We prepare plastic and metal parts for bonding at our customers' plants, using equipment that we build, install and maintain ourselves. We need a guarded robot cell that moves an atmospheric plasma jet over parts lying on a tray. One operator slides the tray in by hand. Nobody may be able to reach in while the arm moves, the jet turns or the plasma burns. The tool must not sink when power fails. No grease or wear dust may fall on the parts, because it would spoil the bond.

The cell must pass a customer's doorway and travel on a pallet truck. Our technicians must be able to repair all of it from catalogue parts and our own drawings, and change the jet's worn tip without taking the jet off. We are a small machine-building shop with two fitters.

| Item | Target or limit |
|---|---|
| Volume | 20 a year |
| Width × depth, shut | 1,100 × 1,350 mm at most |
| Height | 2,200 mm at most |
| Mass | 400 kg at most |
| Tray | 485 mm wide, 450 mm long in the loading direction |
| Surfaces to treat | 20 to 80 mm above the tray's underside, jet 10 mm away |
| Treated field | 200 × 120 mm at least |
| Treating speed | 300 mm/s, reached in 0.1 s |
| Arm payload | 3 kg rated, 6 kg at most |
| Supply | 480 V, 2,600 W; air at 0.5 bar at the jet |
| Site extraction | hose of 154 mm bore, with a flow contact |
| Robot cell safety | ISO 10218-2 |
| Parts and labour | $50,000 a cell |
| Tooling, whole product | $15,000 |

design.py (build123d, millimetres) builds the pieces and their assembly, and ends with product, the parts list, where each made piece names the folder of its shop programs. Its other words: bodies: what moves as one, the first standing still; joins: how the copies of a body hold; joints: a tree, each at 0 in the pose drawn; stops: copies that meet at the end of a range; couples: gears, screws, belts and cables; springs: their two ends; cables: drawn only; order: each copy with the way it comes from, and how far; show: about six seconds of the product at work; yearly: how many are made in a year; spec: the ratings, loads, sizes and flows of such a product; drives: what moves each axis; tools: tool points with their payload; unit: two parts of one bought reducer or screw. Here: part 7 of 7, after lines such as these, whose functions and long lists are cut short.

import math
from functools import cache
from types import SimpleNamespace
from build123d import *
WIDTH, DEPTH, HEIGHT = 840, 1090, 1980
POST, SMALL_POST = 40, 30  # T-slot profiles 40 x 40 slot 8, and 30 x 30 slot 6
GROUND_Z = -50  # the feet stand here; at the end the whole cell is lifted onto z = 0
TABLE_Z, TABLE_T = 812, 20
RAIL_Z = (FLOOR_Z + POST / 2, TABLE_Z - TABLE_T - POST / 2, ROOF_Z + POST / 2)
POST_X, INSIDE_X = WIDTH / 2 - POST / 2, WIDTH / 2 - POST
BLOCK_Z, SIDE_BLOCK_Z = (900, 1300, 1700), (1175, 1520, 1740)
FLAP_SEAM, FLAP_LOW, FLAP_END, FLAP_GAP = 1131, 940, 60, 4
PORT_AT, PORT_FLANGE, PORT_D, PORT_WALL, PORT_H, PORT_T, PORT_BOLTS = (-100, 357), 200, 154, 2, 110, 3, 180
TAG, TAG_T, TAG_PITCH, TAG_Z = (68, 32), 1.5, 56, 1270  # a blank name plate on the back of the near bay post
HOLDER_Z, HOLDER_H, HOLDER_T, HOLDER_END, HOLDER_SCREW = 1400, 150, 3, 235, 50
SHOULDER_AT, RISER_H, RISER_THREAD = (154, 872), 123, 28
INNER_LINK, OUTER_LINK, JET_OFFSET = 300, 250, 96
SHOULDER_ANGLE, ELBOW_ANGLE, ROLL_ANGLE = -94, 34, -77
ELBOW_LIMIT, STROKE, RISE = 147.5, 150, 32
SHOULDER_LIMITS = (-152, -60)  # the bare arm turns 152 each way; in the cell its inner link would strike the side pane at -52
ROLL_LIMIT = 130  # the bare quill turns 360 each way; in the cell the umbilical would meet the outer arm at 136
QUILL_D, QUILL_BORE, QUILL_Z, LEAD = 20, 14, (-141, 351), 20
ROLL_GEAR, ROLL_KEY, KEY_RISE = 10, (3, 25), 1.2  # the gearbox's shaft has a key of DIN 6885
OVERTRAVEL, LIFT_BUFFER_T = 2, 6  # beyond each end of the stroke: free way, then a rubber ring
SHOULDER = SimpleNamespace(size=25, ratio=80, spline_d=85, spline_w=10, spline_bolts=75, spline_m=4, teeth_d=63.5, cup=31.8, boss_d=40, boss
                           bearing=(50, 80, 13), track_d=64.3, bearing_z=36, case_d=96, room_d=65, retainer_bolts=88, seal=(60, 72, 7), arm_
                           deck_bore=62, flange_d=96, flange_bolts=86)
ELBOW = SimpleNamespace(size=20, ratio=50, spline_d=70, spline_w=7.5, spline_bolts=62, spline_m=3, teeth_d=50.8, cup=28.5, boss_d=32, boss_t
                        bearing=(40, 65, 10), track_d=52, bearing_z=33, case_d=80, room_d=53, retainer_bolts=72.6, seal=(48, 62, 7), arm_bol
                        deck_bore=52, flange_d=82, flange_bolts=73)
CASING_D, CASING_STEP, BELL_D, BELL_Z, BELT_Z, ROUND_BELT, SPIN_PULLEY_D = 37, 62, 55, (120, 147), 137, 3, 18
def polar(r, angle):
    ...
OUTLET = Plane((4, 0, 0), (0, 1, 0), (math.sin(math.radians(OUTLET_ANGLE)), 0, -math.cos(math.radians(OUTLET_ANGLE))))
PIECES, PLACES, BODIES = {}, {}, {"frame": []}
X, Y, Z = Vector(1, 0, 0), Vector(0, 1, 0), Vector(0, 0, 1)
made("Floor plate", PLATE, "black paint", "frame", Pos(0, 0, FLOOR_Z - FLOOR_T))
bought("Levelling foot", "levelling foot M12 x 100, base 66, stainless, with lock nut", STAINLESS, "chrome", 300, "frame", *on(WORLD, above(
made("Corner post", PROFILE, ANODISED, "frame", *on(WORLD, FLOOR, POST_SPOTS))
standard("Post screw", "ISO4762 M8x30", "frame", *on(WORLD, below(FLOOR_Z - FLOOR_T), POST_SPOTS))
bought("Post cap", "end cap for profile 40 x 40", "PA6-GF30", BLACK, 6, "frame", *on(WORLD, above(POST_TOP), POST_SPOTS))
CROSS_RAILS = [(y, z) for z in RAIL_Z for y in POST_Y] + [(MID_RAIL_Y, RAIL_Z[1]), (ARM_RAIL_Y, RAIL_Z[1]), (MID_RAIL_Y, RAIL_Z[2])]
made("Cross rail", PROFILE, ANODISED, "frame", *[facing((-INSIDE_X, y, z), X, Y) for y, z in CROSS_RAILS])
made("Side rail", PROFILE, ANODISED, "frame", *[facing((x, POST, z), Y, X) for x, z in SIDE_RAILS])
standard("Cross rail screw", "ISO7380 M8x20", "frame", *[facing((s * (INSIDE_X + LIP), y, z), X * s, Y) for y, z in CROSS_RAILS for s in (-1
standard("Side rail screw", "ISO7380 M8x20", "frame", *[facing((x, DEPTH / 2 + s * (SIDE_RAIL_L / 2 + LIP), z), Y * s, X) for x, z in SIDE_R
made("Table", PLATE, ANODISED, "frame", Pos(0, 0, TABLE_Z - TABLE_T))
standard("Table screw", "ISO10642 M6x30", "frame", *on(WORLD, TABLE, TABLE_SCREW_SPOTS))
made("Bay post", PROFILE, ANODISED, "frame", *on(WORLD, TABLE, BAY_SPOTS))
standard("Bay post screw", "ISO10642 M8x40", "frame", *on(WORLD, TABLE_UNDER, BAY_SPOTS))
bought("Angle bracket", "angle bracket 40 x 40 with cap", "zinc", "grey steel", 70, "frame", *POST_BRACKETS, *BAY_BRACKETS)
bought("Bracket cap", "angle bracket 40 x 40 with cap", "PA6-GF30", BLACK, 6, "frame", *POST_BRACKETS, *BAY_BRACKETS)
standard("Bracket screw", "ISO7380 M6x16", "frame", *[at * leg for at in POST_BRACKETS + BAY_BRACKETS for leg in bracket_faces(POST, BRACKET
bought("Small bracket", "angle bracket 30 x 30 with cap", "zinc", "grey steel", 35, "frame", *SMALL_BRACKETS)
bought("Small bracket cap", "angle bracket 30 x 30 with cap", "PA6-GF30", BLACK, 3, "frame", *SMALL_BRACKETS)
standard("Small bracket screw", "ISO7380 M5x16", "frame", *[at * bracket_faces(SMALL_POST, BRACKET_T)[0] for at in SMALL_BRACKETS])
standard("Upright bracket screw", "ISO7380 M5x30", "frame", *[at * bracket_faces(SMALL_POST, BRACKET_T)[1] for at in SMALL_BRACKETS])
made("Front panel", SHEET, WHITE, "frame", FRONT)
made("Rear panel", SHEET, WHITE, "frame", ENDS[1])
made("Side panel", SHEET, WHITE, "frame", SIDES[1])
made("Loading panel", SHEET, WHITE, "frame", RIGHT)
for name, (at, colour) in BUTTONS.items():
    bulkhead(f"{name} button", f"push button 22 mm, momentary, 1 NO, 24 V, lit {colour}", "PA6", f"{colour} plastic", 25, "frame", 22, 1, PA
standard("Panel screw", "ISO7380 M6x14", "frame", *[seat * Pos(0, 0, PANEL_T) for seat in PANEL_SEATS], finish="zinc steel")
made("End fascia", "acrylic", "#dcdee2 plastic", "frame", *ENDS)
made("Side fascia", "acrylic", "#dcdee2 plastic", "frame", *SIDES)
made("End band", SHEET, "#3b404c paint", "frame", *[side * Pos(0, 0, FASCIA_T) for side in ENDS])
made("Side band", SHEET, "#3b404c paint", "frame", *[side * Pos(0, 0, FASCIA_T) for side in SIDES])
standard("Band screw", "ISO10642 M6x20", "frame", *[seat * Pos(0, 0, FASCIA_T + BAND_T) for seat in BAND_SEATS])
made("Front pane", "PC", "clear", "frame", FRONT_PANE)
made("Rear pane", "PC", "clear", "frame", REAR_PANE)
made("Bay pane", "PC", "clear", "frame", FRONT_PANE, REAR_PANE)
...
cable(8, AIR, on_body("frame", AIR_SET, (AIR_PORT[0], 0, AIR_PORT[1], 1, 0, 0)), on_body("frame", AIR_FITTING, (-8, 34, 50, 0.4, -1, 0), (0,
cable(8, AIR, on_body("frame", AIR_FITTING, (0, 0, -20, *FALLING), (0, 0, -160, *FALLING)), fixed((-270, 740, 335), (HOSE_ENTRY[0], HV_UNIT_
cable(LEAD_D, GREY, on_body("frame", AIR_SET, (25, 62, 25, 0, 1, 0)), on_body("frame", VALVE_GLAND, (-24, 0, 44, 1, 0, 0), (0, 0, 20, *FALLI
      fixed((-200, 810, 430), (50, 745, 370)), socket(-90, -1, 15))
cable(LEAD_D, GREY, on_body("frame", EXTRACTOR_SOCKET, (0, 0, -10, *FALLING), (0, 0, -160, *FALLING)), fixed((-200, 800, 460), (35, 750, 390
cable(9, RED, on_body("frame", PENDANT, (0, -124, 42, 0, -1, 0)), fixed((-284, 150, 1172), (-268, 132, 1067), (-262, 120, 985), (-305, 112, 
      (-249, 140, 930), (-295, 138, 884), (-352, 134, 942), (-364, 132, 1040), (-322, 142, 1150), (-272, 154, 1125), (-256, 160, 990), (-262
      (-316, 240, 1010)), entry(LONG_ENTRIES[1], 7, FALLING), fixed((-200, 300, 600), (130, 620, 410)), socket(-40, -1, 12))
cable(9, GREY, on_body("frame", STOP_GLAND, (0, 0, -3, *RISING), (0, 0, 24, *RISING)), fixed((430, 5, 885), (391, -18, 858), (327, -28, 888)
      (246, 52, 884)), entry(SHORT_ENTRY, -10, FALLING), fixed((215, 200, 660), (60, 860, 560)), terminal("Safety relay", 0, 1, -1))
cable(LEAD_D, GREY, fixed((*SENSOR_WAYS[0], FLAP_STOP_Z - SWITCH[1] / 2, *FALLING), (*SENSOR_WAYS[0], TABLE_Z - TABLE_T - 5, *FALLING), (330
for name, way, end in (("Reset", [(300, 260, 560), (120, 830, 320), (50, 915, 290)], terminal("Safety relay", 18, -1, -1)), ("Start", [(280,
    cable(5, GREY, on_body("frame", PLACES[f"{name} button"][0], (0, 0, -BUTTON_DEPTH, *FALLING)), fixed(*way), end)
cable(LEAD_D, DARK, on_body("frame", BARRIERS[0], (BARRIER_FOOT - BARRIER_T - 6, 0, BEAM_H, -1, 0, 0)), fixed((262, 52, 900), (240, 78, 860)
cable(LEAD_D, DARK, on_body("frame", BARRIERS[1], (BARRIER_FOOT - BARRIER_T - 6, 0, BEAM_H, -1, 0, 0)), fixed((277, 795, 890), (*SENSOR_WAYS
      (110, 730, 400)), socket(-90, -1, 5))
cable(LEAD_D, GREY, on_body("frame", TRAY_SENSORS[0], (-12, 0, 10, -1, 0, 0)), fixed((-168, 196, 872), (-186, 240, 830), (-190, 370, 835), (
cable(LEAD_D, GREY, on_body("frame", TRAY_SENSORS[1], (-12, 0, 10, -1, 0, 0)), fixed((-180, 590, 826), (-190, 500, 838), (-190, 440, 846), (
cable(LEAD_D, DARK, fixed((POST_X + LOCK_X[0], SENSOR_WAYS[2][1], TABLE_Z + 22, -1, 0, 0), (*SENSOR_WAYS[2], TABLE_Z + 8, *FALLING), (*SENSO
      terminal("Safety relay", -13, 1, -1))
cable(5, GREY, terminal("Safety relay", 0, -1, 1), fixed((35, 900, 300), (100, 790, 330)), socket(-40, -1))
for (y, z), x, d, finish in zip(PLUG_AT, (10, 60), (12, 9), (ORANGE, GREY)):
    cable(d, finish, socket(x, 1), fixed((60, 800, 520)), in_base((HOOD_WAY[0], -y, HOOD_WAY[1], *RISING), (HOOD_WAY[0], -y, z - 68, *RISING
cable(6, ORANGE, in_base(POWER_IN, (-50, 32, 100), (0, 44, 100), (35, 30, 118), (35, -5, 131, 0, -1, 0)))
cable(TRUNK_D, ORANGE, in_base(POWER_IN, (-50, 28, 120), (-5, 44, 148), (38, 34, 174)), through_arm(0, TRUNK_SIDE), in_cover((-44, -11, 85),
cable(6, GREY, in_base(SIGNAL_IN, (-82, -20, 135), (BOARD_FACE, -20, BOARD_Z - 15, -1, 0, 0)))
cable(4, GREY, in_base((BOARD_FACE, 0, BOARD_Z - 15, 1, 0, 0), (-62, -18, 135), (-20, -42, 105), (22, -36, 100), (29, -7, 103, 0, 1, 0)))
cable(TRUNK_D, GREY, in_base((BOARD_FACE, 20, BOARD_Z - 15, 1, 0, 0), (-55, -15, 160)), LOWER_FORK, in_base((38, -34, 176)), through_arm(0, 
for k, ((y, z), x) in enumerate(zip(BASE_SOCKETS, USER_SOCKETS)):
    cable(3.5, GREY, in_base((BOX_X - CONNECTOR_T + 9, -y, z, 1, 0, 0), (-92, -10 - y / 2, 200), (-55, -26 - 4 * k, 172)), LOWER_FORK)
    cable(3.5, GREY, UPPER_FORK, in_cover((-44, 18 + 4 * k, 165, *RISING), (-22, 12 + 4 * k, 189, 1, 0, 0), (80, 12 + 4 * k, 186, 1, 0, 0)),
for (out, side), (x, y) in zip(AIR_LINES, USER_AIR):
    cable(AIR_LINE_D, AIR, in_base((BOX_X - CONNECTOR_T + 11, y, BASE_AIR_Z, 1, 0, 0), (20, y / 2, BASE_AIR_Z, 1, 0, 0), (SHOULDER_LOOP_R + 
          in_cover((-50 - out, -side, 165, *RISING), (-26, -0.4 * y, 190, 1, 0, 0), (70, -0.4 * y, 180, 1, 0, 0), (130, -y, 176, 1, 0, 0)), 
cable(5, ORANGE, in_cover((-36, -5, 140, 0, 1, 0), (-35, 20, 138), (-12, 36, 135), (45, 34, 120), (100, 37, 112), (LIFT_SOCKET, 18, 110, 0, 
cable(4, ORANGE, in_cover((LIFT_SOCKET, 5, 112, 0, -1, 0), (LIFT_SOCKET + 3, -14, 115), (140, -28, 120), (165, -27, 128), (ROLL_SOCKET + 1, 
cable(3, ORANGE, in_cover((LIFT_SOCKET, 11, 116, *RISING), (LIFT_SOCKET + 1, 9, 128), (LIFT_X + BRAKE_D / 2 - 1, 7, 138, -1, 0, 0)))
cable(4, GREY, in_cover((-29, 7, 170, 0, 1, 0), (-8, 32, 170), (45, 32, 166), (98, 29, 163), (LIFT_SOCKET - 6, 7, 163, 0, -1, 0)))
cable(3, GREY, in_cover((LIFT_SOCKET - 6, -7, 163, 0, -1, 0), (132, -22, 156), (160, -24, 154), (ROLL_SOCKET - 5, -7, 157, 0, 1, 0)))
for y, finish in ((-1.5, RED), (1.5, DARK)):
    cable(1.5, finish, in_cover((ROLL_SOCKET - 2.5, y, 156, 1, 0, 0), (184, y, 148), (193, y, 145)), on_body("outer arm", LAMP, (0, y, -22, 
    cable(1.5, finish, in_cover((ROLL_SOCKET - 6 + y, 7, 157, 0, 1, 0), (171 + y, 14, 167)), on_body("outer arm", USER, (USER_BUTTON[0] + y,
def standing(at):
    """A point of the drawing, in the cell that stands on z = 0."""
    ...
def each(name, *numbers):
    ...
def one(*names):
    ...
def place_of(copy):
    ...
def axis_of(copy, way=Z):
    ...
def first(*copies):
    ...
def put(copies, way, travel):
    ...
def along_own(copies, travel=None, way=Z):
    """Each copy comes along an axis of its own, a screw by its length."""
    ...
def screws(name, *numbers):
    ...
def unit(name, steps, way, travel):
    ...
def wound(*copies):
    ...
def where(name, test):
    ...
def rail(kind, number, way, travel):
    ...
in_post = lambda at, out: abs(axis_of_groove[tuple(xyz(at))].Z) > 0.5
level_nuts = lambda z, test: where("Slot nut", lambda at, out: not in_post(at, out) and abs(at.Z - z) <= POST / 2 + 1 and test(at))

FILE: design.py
def rail_level(level, sides, ends, middles):
    """Side rails with the cross rails between them slide down the posts as one; the end rails follow."""
    z = RAIL_Z[level]
    steps = first(*each("Side rail", *sides))
    for number in middles:
        steps += nutted_rail(number, Y, DEPTH)
    steps += put(level_nuts(z, lambda at: abs(at.X) >= POST_X), Y, DEPTH) + screws("Side rail screw", *[2 * n - k for n in sides for k in (1, 0)])
    return unit(f"rails {level}", steps, Z, HEIGHT - z + POST) + [step for number in ends for step in nutted_rail(number, Z, HEIGHT - z + POST)]


def nutted_rail(number, way, travel):
    y, z = CROSS_RAILS[number - 1]
    nuts = level_nuts(z, lambda at: abs(at.X) < POST_X and abs(at.Y - y) <= POST / 2 + 1)
    return unit(f"cross rail {number}", first(f"Cross rail-{number}") + (put(nuts, X, WIDTH) if nuts else []) + screws("Cross rail screw", 2 * number - 1, 2 * number), way, travel)


def reducer_steps(name, out):
    """out: from the motor toward the output."""
    part = lambda *words: one(*[f"{name} {word}" for word in words])
    return (first(*part("housing")) + put(part("bearing outer ring", "bearing inner ring"), out, 20) + put(part("retainer O-ring"), out, 5) + put(part("retainer"), out, 10) + screws(f"{name} retainer screw")
            + put(part("lip seal"), out, 12) + put(part("hub"), -out, 55) + put(part("friction shim"), -out, 35) + put(each(f"{name} spline O-ring", 2), -out, 10) + put(part("flexspline", "circular spline"), -out, 40)
            + put(part("cup washer"), -out, 35) + along_own(each(f"{name} cup screw"), 40) + put(each(f"{name} dowel"), out, 15))


def motor_steps(name, out, set_screws):
    return (first(*one(f"{name} stator", f"{name} rotor", f"{name} encoder")) + put(one(f"{name} motor flange"), out, 35) + screws(f"{name} motor screw") + wound(f"{name} O-ring-1")
            + put(one(f"{name} wave generator"), out, 20) + screws("Wave generator screw", *set_screws))


def quill_end(number, way):
    """Bellows, cap and bearing at one end of the quill."""
    bellows = first(("Upper bellows-1", "Lower bellows-1")[number - 1], *each("Bellows cuff", number, number + 2)) + put(each("Cuff clamp", number), -way, 15) + put(each("Cuff band", number), way, 15)
    cap = first(f"Bellows cap-{number}") + put([f"Cap bearing outer ring-{number}", f"Cap bearing inner ring-{number}"], way, 12) + put(each("Cap sleeve", number), way, 12)
    return unit(f"bellows {number}", bellows, way, 220) + unit(f"cap {number}", cap, way, 70) + screws("Cap sleeve screw", number)


def padded(name, *bumpers):
    return first(f"{name} stop block-1") + along_own(each("Stop bumper", *bumpers), 5)


def lift_stop(number, way, travel):
    """The ring is pushed back against its circlip, and then clamped."""
    ring = first(f"Stop ring-{number}") + put(each("Lift buffer", number), -way, 5)
    return unit(f"stop ring {number}", ring, way, travel) + put(each("Quill circlip", number), way, travel) + screws("Stop ring screw", number)

def earthed(number, sheet):
    """A lower panel with its stud and earth lead."""
    return first(sheet) + [step for name in ("Earth stud", "Earth lug", "Earth nut") for step in along_own(each(name, number), 12)]


def fitted(name, *numbers, travel=25):
    return along_own(each(name, *numbers), travel) + along_own(each(f"{name} nut", *numbers), travel)


LIFT_UNIT = first(*one("Lift stator", "Lift rotor", "Brake body", "Brake disc", "Lift encoder")) + put(one("Lift motor plate"), -Z, 50) + screws("Lift motor screw") + put(one("Lift pulley"), -Z, 45) + screws("Pulley screw", 1, 2)
GEARBOX_UNIT = first(*one("Gearbox housing", "Gearbox output", "Gearbox sun")) + put(one("Roll motor plate"), -Z, 60) + screws("Gearbox screw")
ROLL_UNIT = (first("Roll yoke-1") + put(one("Yoke bearing outer ring", "Yoke bearing inner ring"), Z, 55) + along_own(one("Roll pulley"), 45, X) + unit("gearbox", GEARBOX_UNIT, Z, 55) + screws("Yoke screw") + screws("Pulley screw", 3, 4)
             + put(one("Roll stator", "Roll rotor", "Roll encoder"), Z, 25) + screws("Roll motor screw"))
SCREW_NUT_UNIT = (first("Nut plate-1") + put(one("Screw nut", "Nut race"), Z, 20) + screws("Race screw", *range(1, 7)) + put(one("Screw nut pulley"), -Z, 20) + screws("Screw nut pulley screw"))
USER_UNIT = first("User plate-1") + fitted("User air fitting", 1, 2, 3, 4) + fitted("Brake button") + along_own(each("User socket", 1, 2), 15)
COVER_UNIT = first("Top cover-1") + put(one("Lamp base", "Lamp dome"), Z, 30) + unit("user plate", USER_UNIT, axis_of("User plate-1"), 20) + screws("User plate screw")
# The belts are endless: the roll's goes into the yoke with its pulley, the lift's lies in the tub before its drive is lowered; each is drawn onto its nut's pulley at its own step
# The nuts come on keeper tubes, which the quill pushes out. The nut plate stays loose while the quill is stroked to centre it; then it is tightened, and the belts last.
OUTER_UNIT = (first("Outer arm-1") + put(one("Elbow spline O-ring"), -Z, 60) + unit("elbow reducer", reducer_steps("Elbow", -Z), -Z, 70) + screws("Elbow spline screw")
              + unit("elbow motor", motor_steps("Elbow", -Z, (3, 4)), Z, 40) + along_own(each("Elbow flange screw"), 150)
              + unit("elbow stop", padded("Elbow", 3, 4), -Z, 10) + screws("Stop block screw", 3, 4)
              + put(["Spline nut-1", "Nut race-2"], -Z, 20) + screws("Race screw", *range(7, 13)) + put(one("Spline nut pulley"), Z, 50) + screws("Spline nut pulley screw")
              + unit("roll drive", ROLL_UNIT, Z, 55) + wound("Roll belt-1") + unit("lift drive", LIFT_UNIT, Z, 55)
              + unit("screw nut", SCREW_NUT_UNIT, Z, 30) + wound("Lift belt-1") + put(one("Quill"), -Z, 500) + screws("Nut plate screw")
              + put(each("Motor plate washer"), Z, 5) + screws("Motor plate screw") + put(each("Harness grommet", 4), Z, 15)
              + lift_stop(1, Z, 150) + lift_stop(2, -Z, 80)
              + unit("top cover", COVER_UNIT, Z, 320) + screws("Cover screw") + put(one("Bottom cover"), -Z, 150) + screws("Bottom cover screw") + quill_end(1, Z) + quill_end(2, -Z))
BOARD_UNIT = (first("Connector plate-1") + fitted("Arm connector") + fitted("Signal connector") + fitted("User air fitting", 5, 6, 7, 8) + along_own(each("User socket", 3, 4), 15)
              + along_own(each("Standoff"), 10, -Z) + screws("Standoff screw") + along_own(one("Battery board"), 10) + screws("Board screw"))
INNER_UNIT = (first("Inner arm-1") + put(one("Shoulder seal ring"), -Z, 10) + put(one("Elbow seal ring"), Z, 10) + put(one("Shoulder skirt"), -Z, 30) + screws("Skirt screw")
              + unit("shoulder stop", padded("Shoulder", 1, 2), -Z, 10) + screws("Stop block screw", 1, 2) + screws("Stop bolt", 3, 4)
              + [{"put": each("Harness grommet", number), "path": [[0, 0, 8 * s], [-130 * s, 0, 0]]} for number, s in ((2, 1), (3, -1))])
ARM_UNIT = (first("Base-1") + put(each("Harness grommet", 1), -Z, 230) + put(one("Shoulder spline O-ring"), Z, 60) + unit("shoulder reducer", reducer_steps("Shoulder", Z), Z, 60) + screws("Shoulder spline screw")
            + unit("shoulder motor", motor_steps("Shoulder", Z, (1, 2)), -Z, 250) + screws("Shoulder flange screw")
            + screws("Stop bolt", 1, 2) + unit("connector plate", BOARD_UNIT, -X, 30) + screws("Connector plate screw") + put(one("Hatch"), X, 20) + screws("Hatch screw")
            + unit("inner arm", INNER_UNIT, Z, 35) + put(one("Shoulder load washer"), Z, 60) + screws("Shoulder arm screw")
            + unit("outer arm", OUTER_UNIT, Z, 30) + put(one("Elbow load washer"), -Z, 50) + screws("Elbow arm screw")
            + along_own(each("Arm lid"), 8) + screws("Lid screw") + along_own(each("Arm end cap"), 10) + screws("Cap screw"))
JET_OUT = axis_of("Tool bracket-1", X)
INSULATOR = first("Ceramic tube-1") + unit("insert", first("Swirl insert-1") + put(one("Lead terminal"), Z, 10), Z, 155)
TUBE_UNIT = first("Support tube-1") + wound(*each("Tube O-ring")) + put(["Jet bearing inner ring-1", "Jet bearing outer ring-1"], Z, 120)
# The casing stands in the press on its bell's shoulder. A sleeve presses each bearing in by its outer ring, one after the other; the inner rings slide on the tube.
SPINDLE = (first("Jet casing-1") + unit("support tube", TUBE_UNIT, Z, 55) + put(each("Bearing spacer", 1), Z, 110) + put(["Jet bearing inner ring-2", "Jet bearing outer ring-2"], Z, 105)
           + put(one("Snap ring"), Z, 110) + put(each("Bearing spacer", 2), Z, 100) + unit("insulator", INSULATOR, Z, 160) + put(one("Electrode"), -Z, 90) + put(one("Nozzle"), -Z, 15))
JET_UNIT = (first("Jet bearing block-1") + put(one("Spin motor", "Spin rotor"), Z, 65) + screws("Spin motor screw") + put(one("Spin pulley"), -Z, 20) + screws("Spin pulley screw") + put(one("Rotation sensor"), -Z, 20) + along_own(one("Sensor lock screw"), 30)
            + put(one("Brush lug"), -Z, 10) + screws("Brush lug screw") + screws("Jet earth screw")
            + unit("spindle", SPINDLE, -Z, 105) + screws("Tube screw") + wound("Spin belt-1") + put(one("Earth brush"), -Z, 30) + screws("Brush screw")
            + put(one("Jet neck block"), Z, 60) + put(one("Earth clip"), Z, 25) + put(one("Conduit boot"), Z, 15) + put(each("Boot clip"), Z, 40) + put(one("Jet plate"), -JET_OUT, 10) + put(one("Jet lid"), Z, 15) + screws("Jet plate screw")
            + put(one("Jet gland", "Jet gland insert", "Motor gland"), Z, 12) + put(one("Conduit spigot"), Z, 70) + put(one("Jet cover"), JET_OUT, 125) + screws("Jet cover screw") + unit("tool bracket", first("Tool bracket-1") + along_own(each("Jet dowel"), 10), -JET_OUT, 12) + screws("Jet screw"))
TABLE_UNIT = (first("Table-1") + put(each("Bay post") + each("Upright") + one("Riser"), Z, 10) + screws("Bay post screw") + screws("Upright screw") + screws("Riser screw")
              + put(each("Earth lug", 6), -Z, 5) + screws("Earth screw", 2) + put(each("Lead bush"), Z, 25))
HOOD_UNIT = first("Hood roof-1") + put(each("Hood side", 1), -Y, 10) + put(each("Hood side", 2), Y, 10)
GEAR_UNIT = (first("Switchgear plate-1") + put(one("Top-hat rail"), -Y, 10) + screws("Switchgear screw") + put(each("Switchgear nut"), Y, 15) + [step for name in SWITCHGEAR for step in put(one(name), -Y, 20)])
FLAP_UNIT = (first("Side pane-1", "Flap-1") + put(one("Flap strip"), -X, 10) + put(each("Strip washer"), X, 5) + screws("Strip screw") + put(each("Fixed hinge leaf") + each("Moving hinge leaf"), X, 10) + screws("Hinge screw") + put(each("Hinge washer"), -X, 12) + put(each("Hinge nut"), -X, 12)
             + put(one("Flap magnet"), -X, 10) + screws("Magnet screw") + put(each("Flap strike"), -X, 18) + put(each("Strike washer"), X, 12) + put(each("Strike nut"), X, 12))
DOOR_UNIT = first("Loading door-1") + put(one("Door handle"), -X, 10) + screws("Handle screw") + put(one("Door actuator"), X, 10) + screws("Actuator screw")
ROOF_UNIT = first("Roof pane-1") + unit("port", first("Port flange-1") + put(one("Port collar"), Z, 10), -Z, PORT_H + 10) + put(each("Port washer"), Z, 5) + screws("Port screw") + put(each("Port nut"), -Z, 12)
REAR_UNIT = (earthed(2, "Rear panel-1") + fitted("Mains gland") + fitted("Air fitting") + fitted("Valve gland") + fitted("Extractor socket") + put(one("Isolator"), -Y, 10) + put(one("Isolator handle"), Y, 20) + screws("Isolator screw")
             + put(one("Air set"), Y, 10) + screws("Air set screw") + put(each("Air set nut"), -Y, 15))
PARTITION_SCREWS = where("Pane screw", lambda at, out: out.X > 0.5 and at.X < 0)

ORDER = (first("Floor plate-1") + put(each("Levelling foot"), -Z, 35) + put(each("Corner post"), Z, 10) + screws("Post screw")
         + [step for kind in ("Side rail", "Cross rail") for number in (1, 2) for step in rail(kind, number, Z, HEIGHT)]
         + put(one("Power transformer", "High-voltage unit", "Robot controller"), Z, HEIGHT) + unit("switchgear", GEAR_UNIT, Z, HEIGHT) + screws("Unit screw", *range(1, 16)) + put(each("Earth lug", 5), Z, 5) + screws("Earth screw", 1)
         + rail_level(1, (3, 4), (3, 4), (7, 8)) + unit("table", TABLE_UNIT, Z, HEIGHT - TABLE_Z + 50) + screws("Table screw")
         + put(where("Slot nut", lambda at, out: in_post(at, out) and at.Z < FLAP_SEAM), Z, HEIGHT) + put(each("Angle bracket", 1, 2, 3, 4), Z, 50) + along_own(each("Bracket screw", *range(1, 9)), 50) + put(each("Bracket cap", 1, 2, 3, 4), Z, HEIGHT - TABLE_Z)
         + put(where("Panel block", lambda at, out: at.Z < TAG_Z), Z, HEIGHT - TABLE_Z) + put(where("Slot nut", lambda at, out: in_post(at, out) and FLAP_SEAM < at.Z < BLOCK_Z[1]), Z, HEIGHT - TABLE_Z)
         + put(where("Panel block", lambda at, out: TAG_Z < at.Z < HOLDER_Z), Z, HEIGHT - TABLE_Z) + put(where("Slot nut", lambda at, out: in_post(at, out) and BLOCK_Z[1] < at.Z < BLOCK_Z[2]), Z, HEIGHT - TABLE_Z)
         + put(where("Panel block", lambda at, out: at.Z > HOLDER_Z), Z, HEIGHT - TABLE_Z) + put(where("Slot nut", lambda at, out: in_post(at, out) and at.Z > BLOCK_Z[2]), Z, HEIGHT - TABLE_Z)
         + put(each("Small bracket"), Z, 40) + screws("Small bracket screw") + screws("Upright bracket screw") + put(each("Small bracket cap"), Z, 160) + put(one("Guard rail"), Z, 40) + screws("Guard screw")
         + put(one("Near bar", "Far bar", "Left slide", "Right slide", "Sensor block"), Z, 60) + put(each("Bar sleeve"), Z, 50) + along_own(each("Bar screw"), 80) + screws("Slide screw") + screws("Sensor block screw") + put(each("Tray sensor"), Z, 10) + screws("Tray sensor screw")
         + put(one("Guard lock"), -Y, 10) + along_own(each("Lock screw"), 60)
         + along_own(each("Flap stop"), 10) + along_own(each("Flap stop screw"), 60) + put(each("Flap buffer") + each("Flap catch"), X, 8) + put(one("Flap switch"), -Y, 10) + screws("Switch screw")
         + [step for n in (1, 2) for step in unit(f"barrier bracket {n}", first(f"Barrier bracket-{n}") + along_own(each("Barrier gusset", n), 10), Z, 20)] + screws("Barrier screw") + fitted("Barrier head")
         + put(each("Long entry frame") + one("Hose entry insert", "Bay entry insert", "Short entry frame", "Short entry insert"), Z, 20) + screws("Entry screw")
         + put(one("Generator", "Generator door") + each("Generator plug"), Z, HEIGHT - TABLE_Z) + screws("Unit screw", *range(16, 20))
         + put(each("Foot dowel"), Z, 15) + unit("arm", ARM_UNIT, Z, HEIGHT - TABLE_Z) + screws("Foot screw")
         + unit("jet", JET_UNIT, -Z, 40) + along_own(one("Tool set screw"), 18) + screws("Tool clamp screw") + put(one("Hose holder"), Z, 15) + screws("Holder clamp screw") + put(one("Hose grommet"), Z, 20)
         + unit("hood", HOOD_UNIT, -X, 40) + screws("Hood foot screw") + screws("Hood screw")
         + put(one("Name plate"), Y, 10) + screws("Name plate screw") + put(one("Pendant holder"), Y, 20) + screws("Holder screw") + put(one("Pendant", "Pendant button"), Z, 60) + put(one("Partition"), Z, HEIGHT - TABLE_Z) + along_own(PARTITION_SCREWS)
         + rail_level(2, (5, 6), (5, 6), (9,)) + put(each("Angle bracket", 5, 6, 7, 8), -Z, 10) + along_own(each("Bracket screw", *range(9, 17)), 50) + along_own(each("Bracket cap", 5, 6, 7, 8), 50, X)
         + put(one("Hanger link"), -Y, 10) + put(one("Hanger washer"), -Y, 10) + screws("Hanger screw") + put(one("Hose sling"), Z, 60) + [{"put": one("Hanger spring"), "in_place": "threaded"}]
         + unit("roof", ROOF_UNIT, Z, 200) + put(each("Roof sleeve"), Z, 12) + screws("Roof screw") + put(each("Post cap"), Z, 15)
         + put(["Front pane-1", "Bay pane-1"], -Y, 30) + put(["Rear pane-1", "Bay pane-2"], Y, 30) + unit("side pane", FLAP_UNIT, X, 40) + along_own([copy for copy in each("Pane screw") if copy not in PARTITION_SCREWS])
         + put(one("Grommet"), -Y, 12) + put(one("Stop box", "Stop gland"), X, 10) + screws("Stop box screw") + put(one("Stop lid", "Stop button"), X, 10)
         + along_own(each("End fascia"), 10) + along_own(each("Side fascia"), 10) + along_own(each("End band"), 10) + along_own(each("Side band"), 10) + screws("Band screw")
         + unit("rear panel", REAR_UNIT, Y, 70) + unit("front panel", earthed(1, "Front panel-1"), -Y, 20) + unit("right panel", earthed(3, "Loading panel-1") + fitted("Reset button", travel=45) + fitted("Start button", travel=45), X, 45)
         + unit("left panel", earthed(4, "Side panel-1"), -X, 20) + screws("Panel screw")
         + put(each("Fixed door leaf") + each("Moving door leaf"), X, 10) + screws("Door hinge screw") + unit("door", DOOR_UNIT, X, 20) + put(each("Door nut"), X, 12))


# ================================================================ The product
def hinge(name, on_link, moves, frame, limits=None, **more):
    return {"name": name, "type": "hinge", "on": on_link, "moves": moves, "at": standing(frame.position), "axis": [0, 0, 1], **({"range": limits} if limits else {}), **more}


def over(x, y, turns):
    """The move that brings the nozzle over a point of the tray, with the jet's heading kept."""
    heading = SHOULDER_ANGLE + ELBOW_ANGLE + ROLL_ANGLE
    reach = Vector(x, y) - Vector(polar(JET_OFFSET, heading)) - Vector(SHOULDER_AT)
    elbow = math.acos((reach.length ** 2 - INNER_LINK ** 2 - OUTER_LINK ** 2) / (2 * INNER_LINK * OUTER_LINK))
    shoulder = math.atan2(reach.Y, reach.X) - math.atan2(OUTER_LINK * math.sin(elbow), INNER_LINK + OUTER_LINK * math.cos(elbow))
    shoulder, elbow = round(math.degrees(shoulder) - SHOULDER_ANGLE, 1), round(math.degrees(elbow) - ELBOW_ANGLE, 1)
    return {"shoulder": shoulder, "elbow": elbow, "roll": round(-shoulder - elbow, 1), "spin": 360 * turns}


def post_at(copy):
    at = place_of(copy).position
    return min(each("Corner post") + each("Bay post"), key=lambda post: math.dist(tuple(place_of(post).position)[:2], (at.X, at.Y)))


# Every screw in arm and jet goes in with medium thread locker, which also seals the reducers' threads; a film of flange sealant closes both faces of their bearings' inner rings.
# The glue on the swirl insert is ceramic cement.
JOINS = [[cap, post_at(cap), "press"] for cap in each("Post cap")] + [[piece, post_at(piece), "clamp"] for piece in each("Panel block")]
JOINS += [[dowel, "Riser-1", "press"] for dowel in each("Foot dowel")] + [[f"{name}-1", "Top-hat rail-1", "snap"] for name in SWITCHGEAR]
for name, bumpers in (("Shoulder", (1, 2)), ("Elbow", (3, 4))):
    JOINS += [[f"{name} lip seal-1", f"{name} retainer-1", "press"], [f"{name} seal ring-1", "Inner arm-1", "press"]]
    JOINS += [[dowel, f"{name} hub-1", "press"] for dowel in each(f"{name} dowel")] + [[pad, f"{name} stop block-1", "glue"] for pad in each("Stop bumper", *bumpers)]
JOINS += [[grommet, link, "press"] for grommet, link in zip(each("Harness grommet"), one("Base", "Inner arm", "Inner arm", "Outer arm"))]
JOINS += [[ring, seat, "press"] for n in (1, 2) for ring, seat in ((f"Cap bearing outer ring-{n}", f"Bellows cap-{n}"), (f"Cap bearing inner ring-{n}", f"Cap sleeve-{n}"), (f"Jet bearing outer ring-{n}", "Jet casing-1"))]
JOINS += [["Yoke bearing outer ring-1", "Roll yoke-1", "press"]] + [[f"Lift buffer-{n}", f"Stop ring-{n}", "glue"] for n in (1, 2)] + [[clip, "Quill-1", "snap"] for clip in each("Quill circlip")]
JOINS += [[clamp, "Quill-1", "clamp"] for clamp in each("Stop ring") + one("Tool bracket", "Hose holder")]
JOINS += [["Snap ring-1", "Jet casing-1", "snap"], ["Earth clip-1", "Support tube-1", "clamp"], ["Jet bearing block-1", "Support tube-1", "clamp"], ["Jet gland insert-1", "Conduit spigot-1", "press"]]
JOINS += [["Conduit boot-1", end, "press"] for end in one("Ceramic tube", "Conduit spigot")] + [[clip, "Conduit boot-1", "clamp"] for clip in each("Boot clip")]
JOINS += [[socket, plate, "snap"] for socket, plate in zip(each("User socket"), one("User plate", "User plate", "Connector plate", "Connector plate"))]
JOINS += [[clamp, cuff, "clamp"] for clamp, cuff in zip(each("Cuff clamp") + each("Cuff band"), each("Bellows cuff"))]
JOINS += [[cuff, neck, "press"] for cuff, neck in zip(each("Bellows cuff"), one("Top cover", "Bottom cover") + each("Bellows cap"))]
JOINS += [[side, "Hood roof-1", "weld"] for side in each("Hood side")] + [["Port collar-1", "Port flange-1", "weld"], ["Swirl insert-1", "Ceramic tube-1", "glue"]]
JOINS += [[pin, sheet, "weld"] for pin, sheet in zip(each("Earth stud"), one("Front panel", "Rear panel", "Loading panel", "Side panel"))]
JOINS += [[f"Barrier gusset-{n}", f"Barrier bracket-{n}", "weld"] for n in (1, 2)] + [[f"Flap {word}-{n}", f"Flap stop-{n}", "glue"] for word in ("buffer", "catch") for n in (1, 2)]
JOINS += [["Hanger spring-1", "Hanger link-1", "linked"], ["Hose sling-1", "Hanger spring-1", "linked"], ["Pendant-1", "Pendant holder-1", "rests"]]
TREATING, PASSES = -100, ((0, 270), (230, 290), (230, 360), (10, 350), (30, 420), (220, 430))

product = {
    "name": "Atmospheric plasma treatment cell with a four-axis SCARA arm",
    "yearly": 20,

    "pieces": PIECES,
    "bodies": BODIES,
    "joins": JOINS,
    # The stop bolts keep the inner arm off the panes. Within the ranges, the controller's safe limits keep outer arm and jet 20 from the guard,
    # and the nozzle between x = -70 and the light barrier (277) at 400 mm/s at most.
    # A runaway at full speed brings 79 J to the shoulder's stop and 41 J to the elbow's: with the drive, 15 and 8 kN mean over 6 of the bumper, where the bolt
    # shears at 61 kN. The inner arm then stands at -55, 9 from the side pane; the bumper is renewed after it.
    # The lift's 14 J at full speed squeeze its buffer by 3, with 11 kN on a circlip that bears 17.
    # Nothing runs until the door is shut and locked, and the door holds the flap. The jet coasts for about 1.3 s, so the lock stays shut until it stands still.
    "joints": [
        hinge("shoulder", "frame", "inner arm", INNER, [limit - SHOULDER_ANGLE for limit in SHOULDER_LIMITS]),
        hinge("elbow", "inner arm", "outer arm", OUTER, [-ELBOW_LIMIT - ELBOW_ANGLE, ELBOW_LIMIT - ELBOW_ANGLE]),
        hinge("roll", "outer arm", "spline nut", NUT_AXIS, [-ROLL_LIMIT - ROLL_ANGLE, ROLL_LIMIT - ROLL_ANGLE]),
        {"name": "lift", "type": "slide", "on": "spline nut", "moves": "quill", "at": standing(NUT_AXIS.position), "axis": [0, 0, 1], "range": [RISE - STROKE, RISE]},
        hinge("spin", "quill", "casing", JET * Pos(0, 0, BELT_Z)),
        hinge("shoulder rotor", "frame", "shoulder rotor", SHOULDER_MOTOR),
        hinge("elbow rotor", "outer arm", "elbow rotor", ELBOW_MOTOR),
        hinge("screw nut", "outer arm", "screw nut", SCREW_NUT),
        hinge("lift rotor", "outer arm", "lift rotor", LIFT_MOTOR),
        hinge("roll pulley", "outer arm", "roll pulley", GEARBOX),
        hinge("roll rotor", "outer arm", "roll rotor", ROLL_MOTOR),
        hinge("spin rotor", "quill", "spin rotor", SPIN),
        hinge("upper cap", "quill", "upper cap", UPPER_CAP),
        hinge("lower cap", "quill", "lower cap", LOWER_CAP),
        hinge("flap", "frame", "flap", HINGES[1], [0, 180], axis=[0, -1, 0], holds_by=one("Fixed hinge leaf", "Moving hinge leaf")),
        hinge("door", "frame", "door", DOOR_HINGES[1], [0, 180], axis=[0, -1, 0], holds_by=one("Fixed door leaf", "Moving door leaf"))],
    "stops": [{"joint": "lift", "at": RISE - STROKE - OVERTRAVEL, "between": ["Lift buffer-1", "Screw nut-1"]}, {"joint": "lift", "at": RISE + OVERTRAVEL, "between": ["Lift buffer-2", "Spline nut-1"]},
              {"joint": "door", "at": 0, "between": ["Door handle-1", "Loading panel-1"]}, {"joint": "door", "at": 180, "between": ["Loading door-1", "Flap-1"]},
              {"joint": "flap", "at": 0, "between": ["Flap-1", "Flap buffer-1"]}],
    "couples": [
        {"follows": "shoulder rotor", "drive": "shoulder", "ratio": -SHOULDER.ratio, "between": ["Shoulder wave generator-1", "Shoulder flexspline-1"], "unit": True},
        {"follows": "elbow rotor", "drive": "elbow", "ratio": ELBOW.ratio, "between": ["Elbow wave generator-1", "Elbow flexspline-1"], "unit": True},
        {"follows": "screw nut", "drive": "lift", "ratio": -360 / LEAD, "between": ["Screw nut-1", "Quill-1"], "unit": True},
        {"follows": "lift rotor", "drive": "screw nut", "between": ["Lift pulley-1", "Screw nut pulley-1"], "belt": "Lift belt-1"},
        {"follows": "roll pulley", "drive": "roll", "between": ["Roll pulley-1", "Spline nut pulley-1"], "belt": "Roll belt-1"},
        {"follows": "roll rotor", "drive": "roll pulley", "ratio": ROLL_GEAR, "between": ["Gearbox sun-1", "Gearbox output-1"], "unit": True},
        {"follows": "spin rotor", "drive": "spin", "between": ["Spin pulley-1", "Jet casing-1"], "belt": "Spin belt-1"}],
    "springs": [{"copy": "Upper bellows-1", "from": ["outer arm", standing(point(NUT_AXIS, 0, 0, NECK_Z))], "to": ["quill", standing(UPPER_CAP.position)]},
                {"copy": "Lower bellows-1", "from": ["outer arm", standing(point(NUT_AXIS, 0, 0, UNDER_Z))], "to": ["quill", standing(LOWER_CAP.position)]}],
    # The reducers limit shoulder and elbow, and its belt the spin's peak; the rest is the motor's torque through its gearing, less a tenth.
    # The brake holds the screw nut against 335 N, with 70 N of weight and payload; these leave 0.015 N m at the roll motor, which has no brake on the short stroke.
    # After a lost count the bumpers and the lift's buffer, touched at a tenth of the rated torque, and the quill's flat tell each motor's turn, and its encoder the rest.
    "drives": [{"joint": "shoulder", "by": one("Shoulder stator", "Shoulder rotor"), "rated": 63, "peak": 137, "speed": 420},
               {"joint": "elbow", "by": one("Elbow stator", "Elbow rotor"), "rated": 25, "peak": 56, "speed": 720},
               {"joint": "lift", "by": one("Lift stator", "Lift rotor"), "rated": 300, "peak": 900, "speed": 1100, "brake": True, "with": "roll"},
               {"joint": "roll", "by": one("Roll stator", "Roll rotor"), "rated": 4.3, "peak": 12.9, "speed": 2400},
               {"joint": "spin", "by": one("Spin motor", "Spin rotor"), "rated": 0.17, "peak": 0.4, "speed": 13700}],
    # The nozzle reaches down to 37 over the table, and forward to y = 226 in the middle and 266 at the tray's left end; the parts lie behind that.
    "tools": [{"on": "Nozzle-1", "at": standing(JET.position), "payload_kg": 3}],
    # Supply rails:
    #   480 V 10 A: mains gland > isolator > breaker D16 > transformer.
    #   Earth: mains core > terminal strip > floor plate, table and each lower panel, by a lead and stud of its own; the units and the arm by their cables' earth cores.
    #   230 V 16 A, one pole earthed: transformer > breaker C16 > terminal strip > power supply, plasma generator (5 A) and the controller's control supply (1 A),
    #   which stay live through every stop, with pendant, encoders, sensors and brake release. Terminal strip > safety contactor > the controller's drive supply (5 A).
    #   24 V 5 A: power supply > safety relay. Stop button, flap switch, the door's lock and the pendant's stop, whose contacts are looped through the controller's socket, open it.
    #   Its instant contacts take away the generator's enable and make the drives brake; its delayed ones drop the contactor 0.3 s later.
    #   Its lock output (0.25 A) frees the door 3 s after the enable has gone, at a cycle's end or a stop, and only if the rotation sensor has given no pulse for 0.5 s.
    #   The reset button, wired to the relay, closes it again; the start button, wired to the controller, begins the cycle.
    #   200 V drives in the controller > power connector > orange trunk: shoulder and elbow (2.8 A, peak 8.4), lift (1.6 A, peak 4.8), roll (0.9 A, peak 2.7), and the brake (24 V 0.25 A).
    #   The orange trunk is twelve ETFE cores of 0.34 mm2, 1.2 across, in a braided sleeve; their crimped contacts pass the slots and then click into the plugs.
    #   5 V and 24 V from the controller > signal connector > battery board (3.6 V back-up) > grey trunk: four encoders, lamp and brake button.
    #   The cell alone feeds the encoders' battery line, so they warn when it falls to 3.1 V.
    #   User lines, spare in this cell: the two sockets in the base > grey trunk > the two on the cover, pole to pole (24 V 0.5 A); four air lines from fitting to fitting.
    #   The grey trunk is 11 cores from the board and these 30, of 0.08 mm2 and 0.65 across, in a screen.
    #   Controller inputs, 24 V: light barrier, two tray sensors, air pressure switch; its outputs: air valve and the generator's start.
    #   The flow switch of the site's extractor closes pins 1 (24 V) and 4 (a further input) of the extractor socket; while it is open or unplugged, the generator's start stays off.
    #   Generator > high-voltage unit > black conduit > electrode > arc > casing > brush > block > support tube > earth clip > the conduit's shield.
    #   The generator's spin drive, 24 V 3 A, peak 6 > orange cable (three phases of 0.75 mm2, eight cores of 0.25) > spin motor (2.3 A, peak 5.4), its Hall sensors,
    #   and the rotation sensor, whose pulses go on to the safety relay in the enable's cable.
    #   Air, 2 m3/h: regulator and valve, outside > rear panel's fitting > high-voltage unit > conduit > spigot > boot > ceramic tube > swirl insert > nozzle.
    "cables": [{**line, "through": [[body, standing(at), heading] for body, at, heading in line["through"]]} for line in CABLES],
    "order": ORDER,
    "show": [{"move": {"door": 180}, "seconds": 0.7}, {"move": {**over(*PASSES[0], 1), "lift": 0}, "seconds": 0.8}, {"move": {"lift": TREATING, "spin": 720}, "seconds": 0.6}]
            + [{"move": over(*at, k + 3), "seconds": 0.7} for k, at in enumerate(PASSES[1:])]
            + [{"move": {"lift": 0, "spin": 2880}, "seconds": 0.5}, {"move": {"shoulder": 0, "elbow": 0, "roll": 0}, "seconds": 0.8}, {"move": {"door": 0}, "seconds": 0.7}],
    "spec": {"size": [None, None, HEIGHT - GROUND_Z], "grams": 318000, "volts": 480, "watts": 2600,
             "flows": [{"of": "air", "bar": 0.5, "in": standing(point(JET, 4, 0, SPIGOT_Z[1] - 3)), "out": standing(point(JET * OUTLET.location, 0, 0, -2)), "bore": 1.2}]},
}
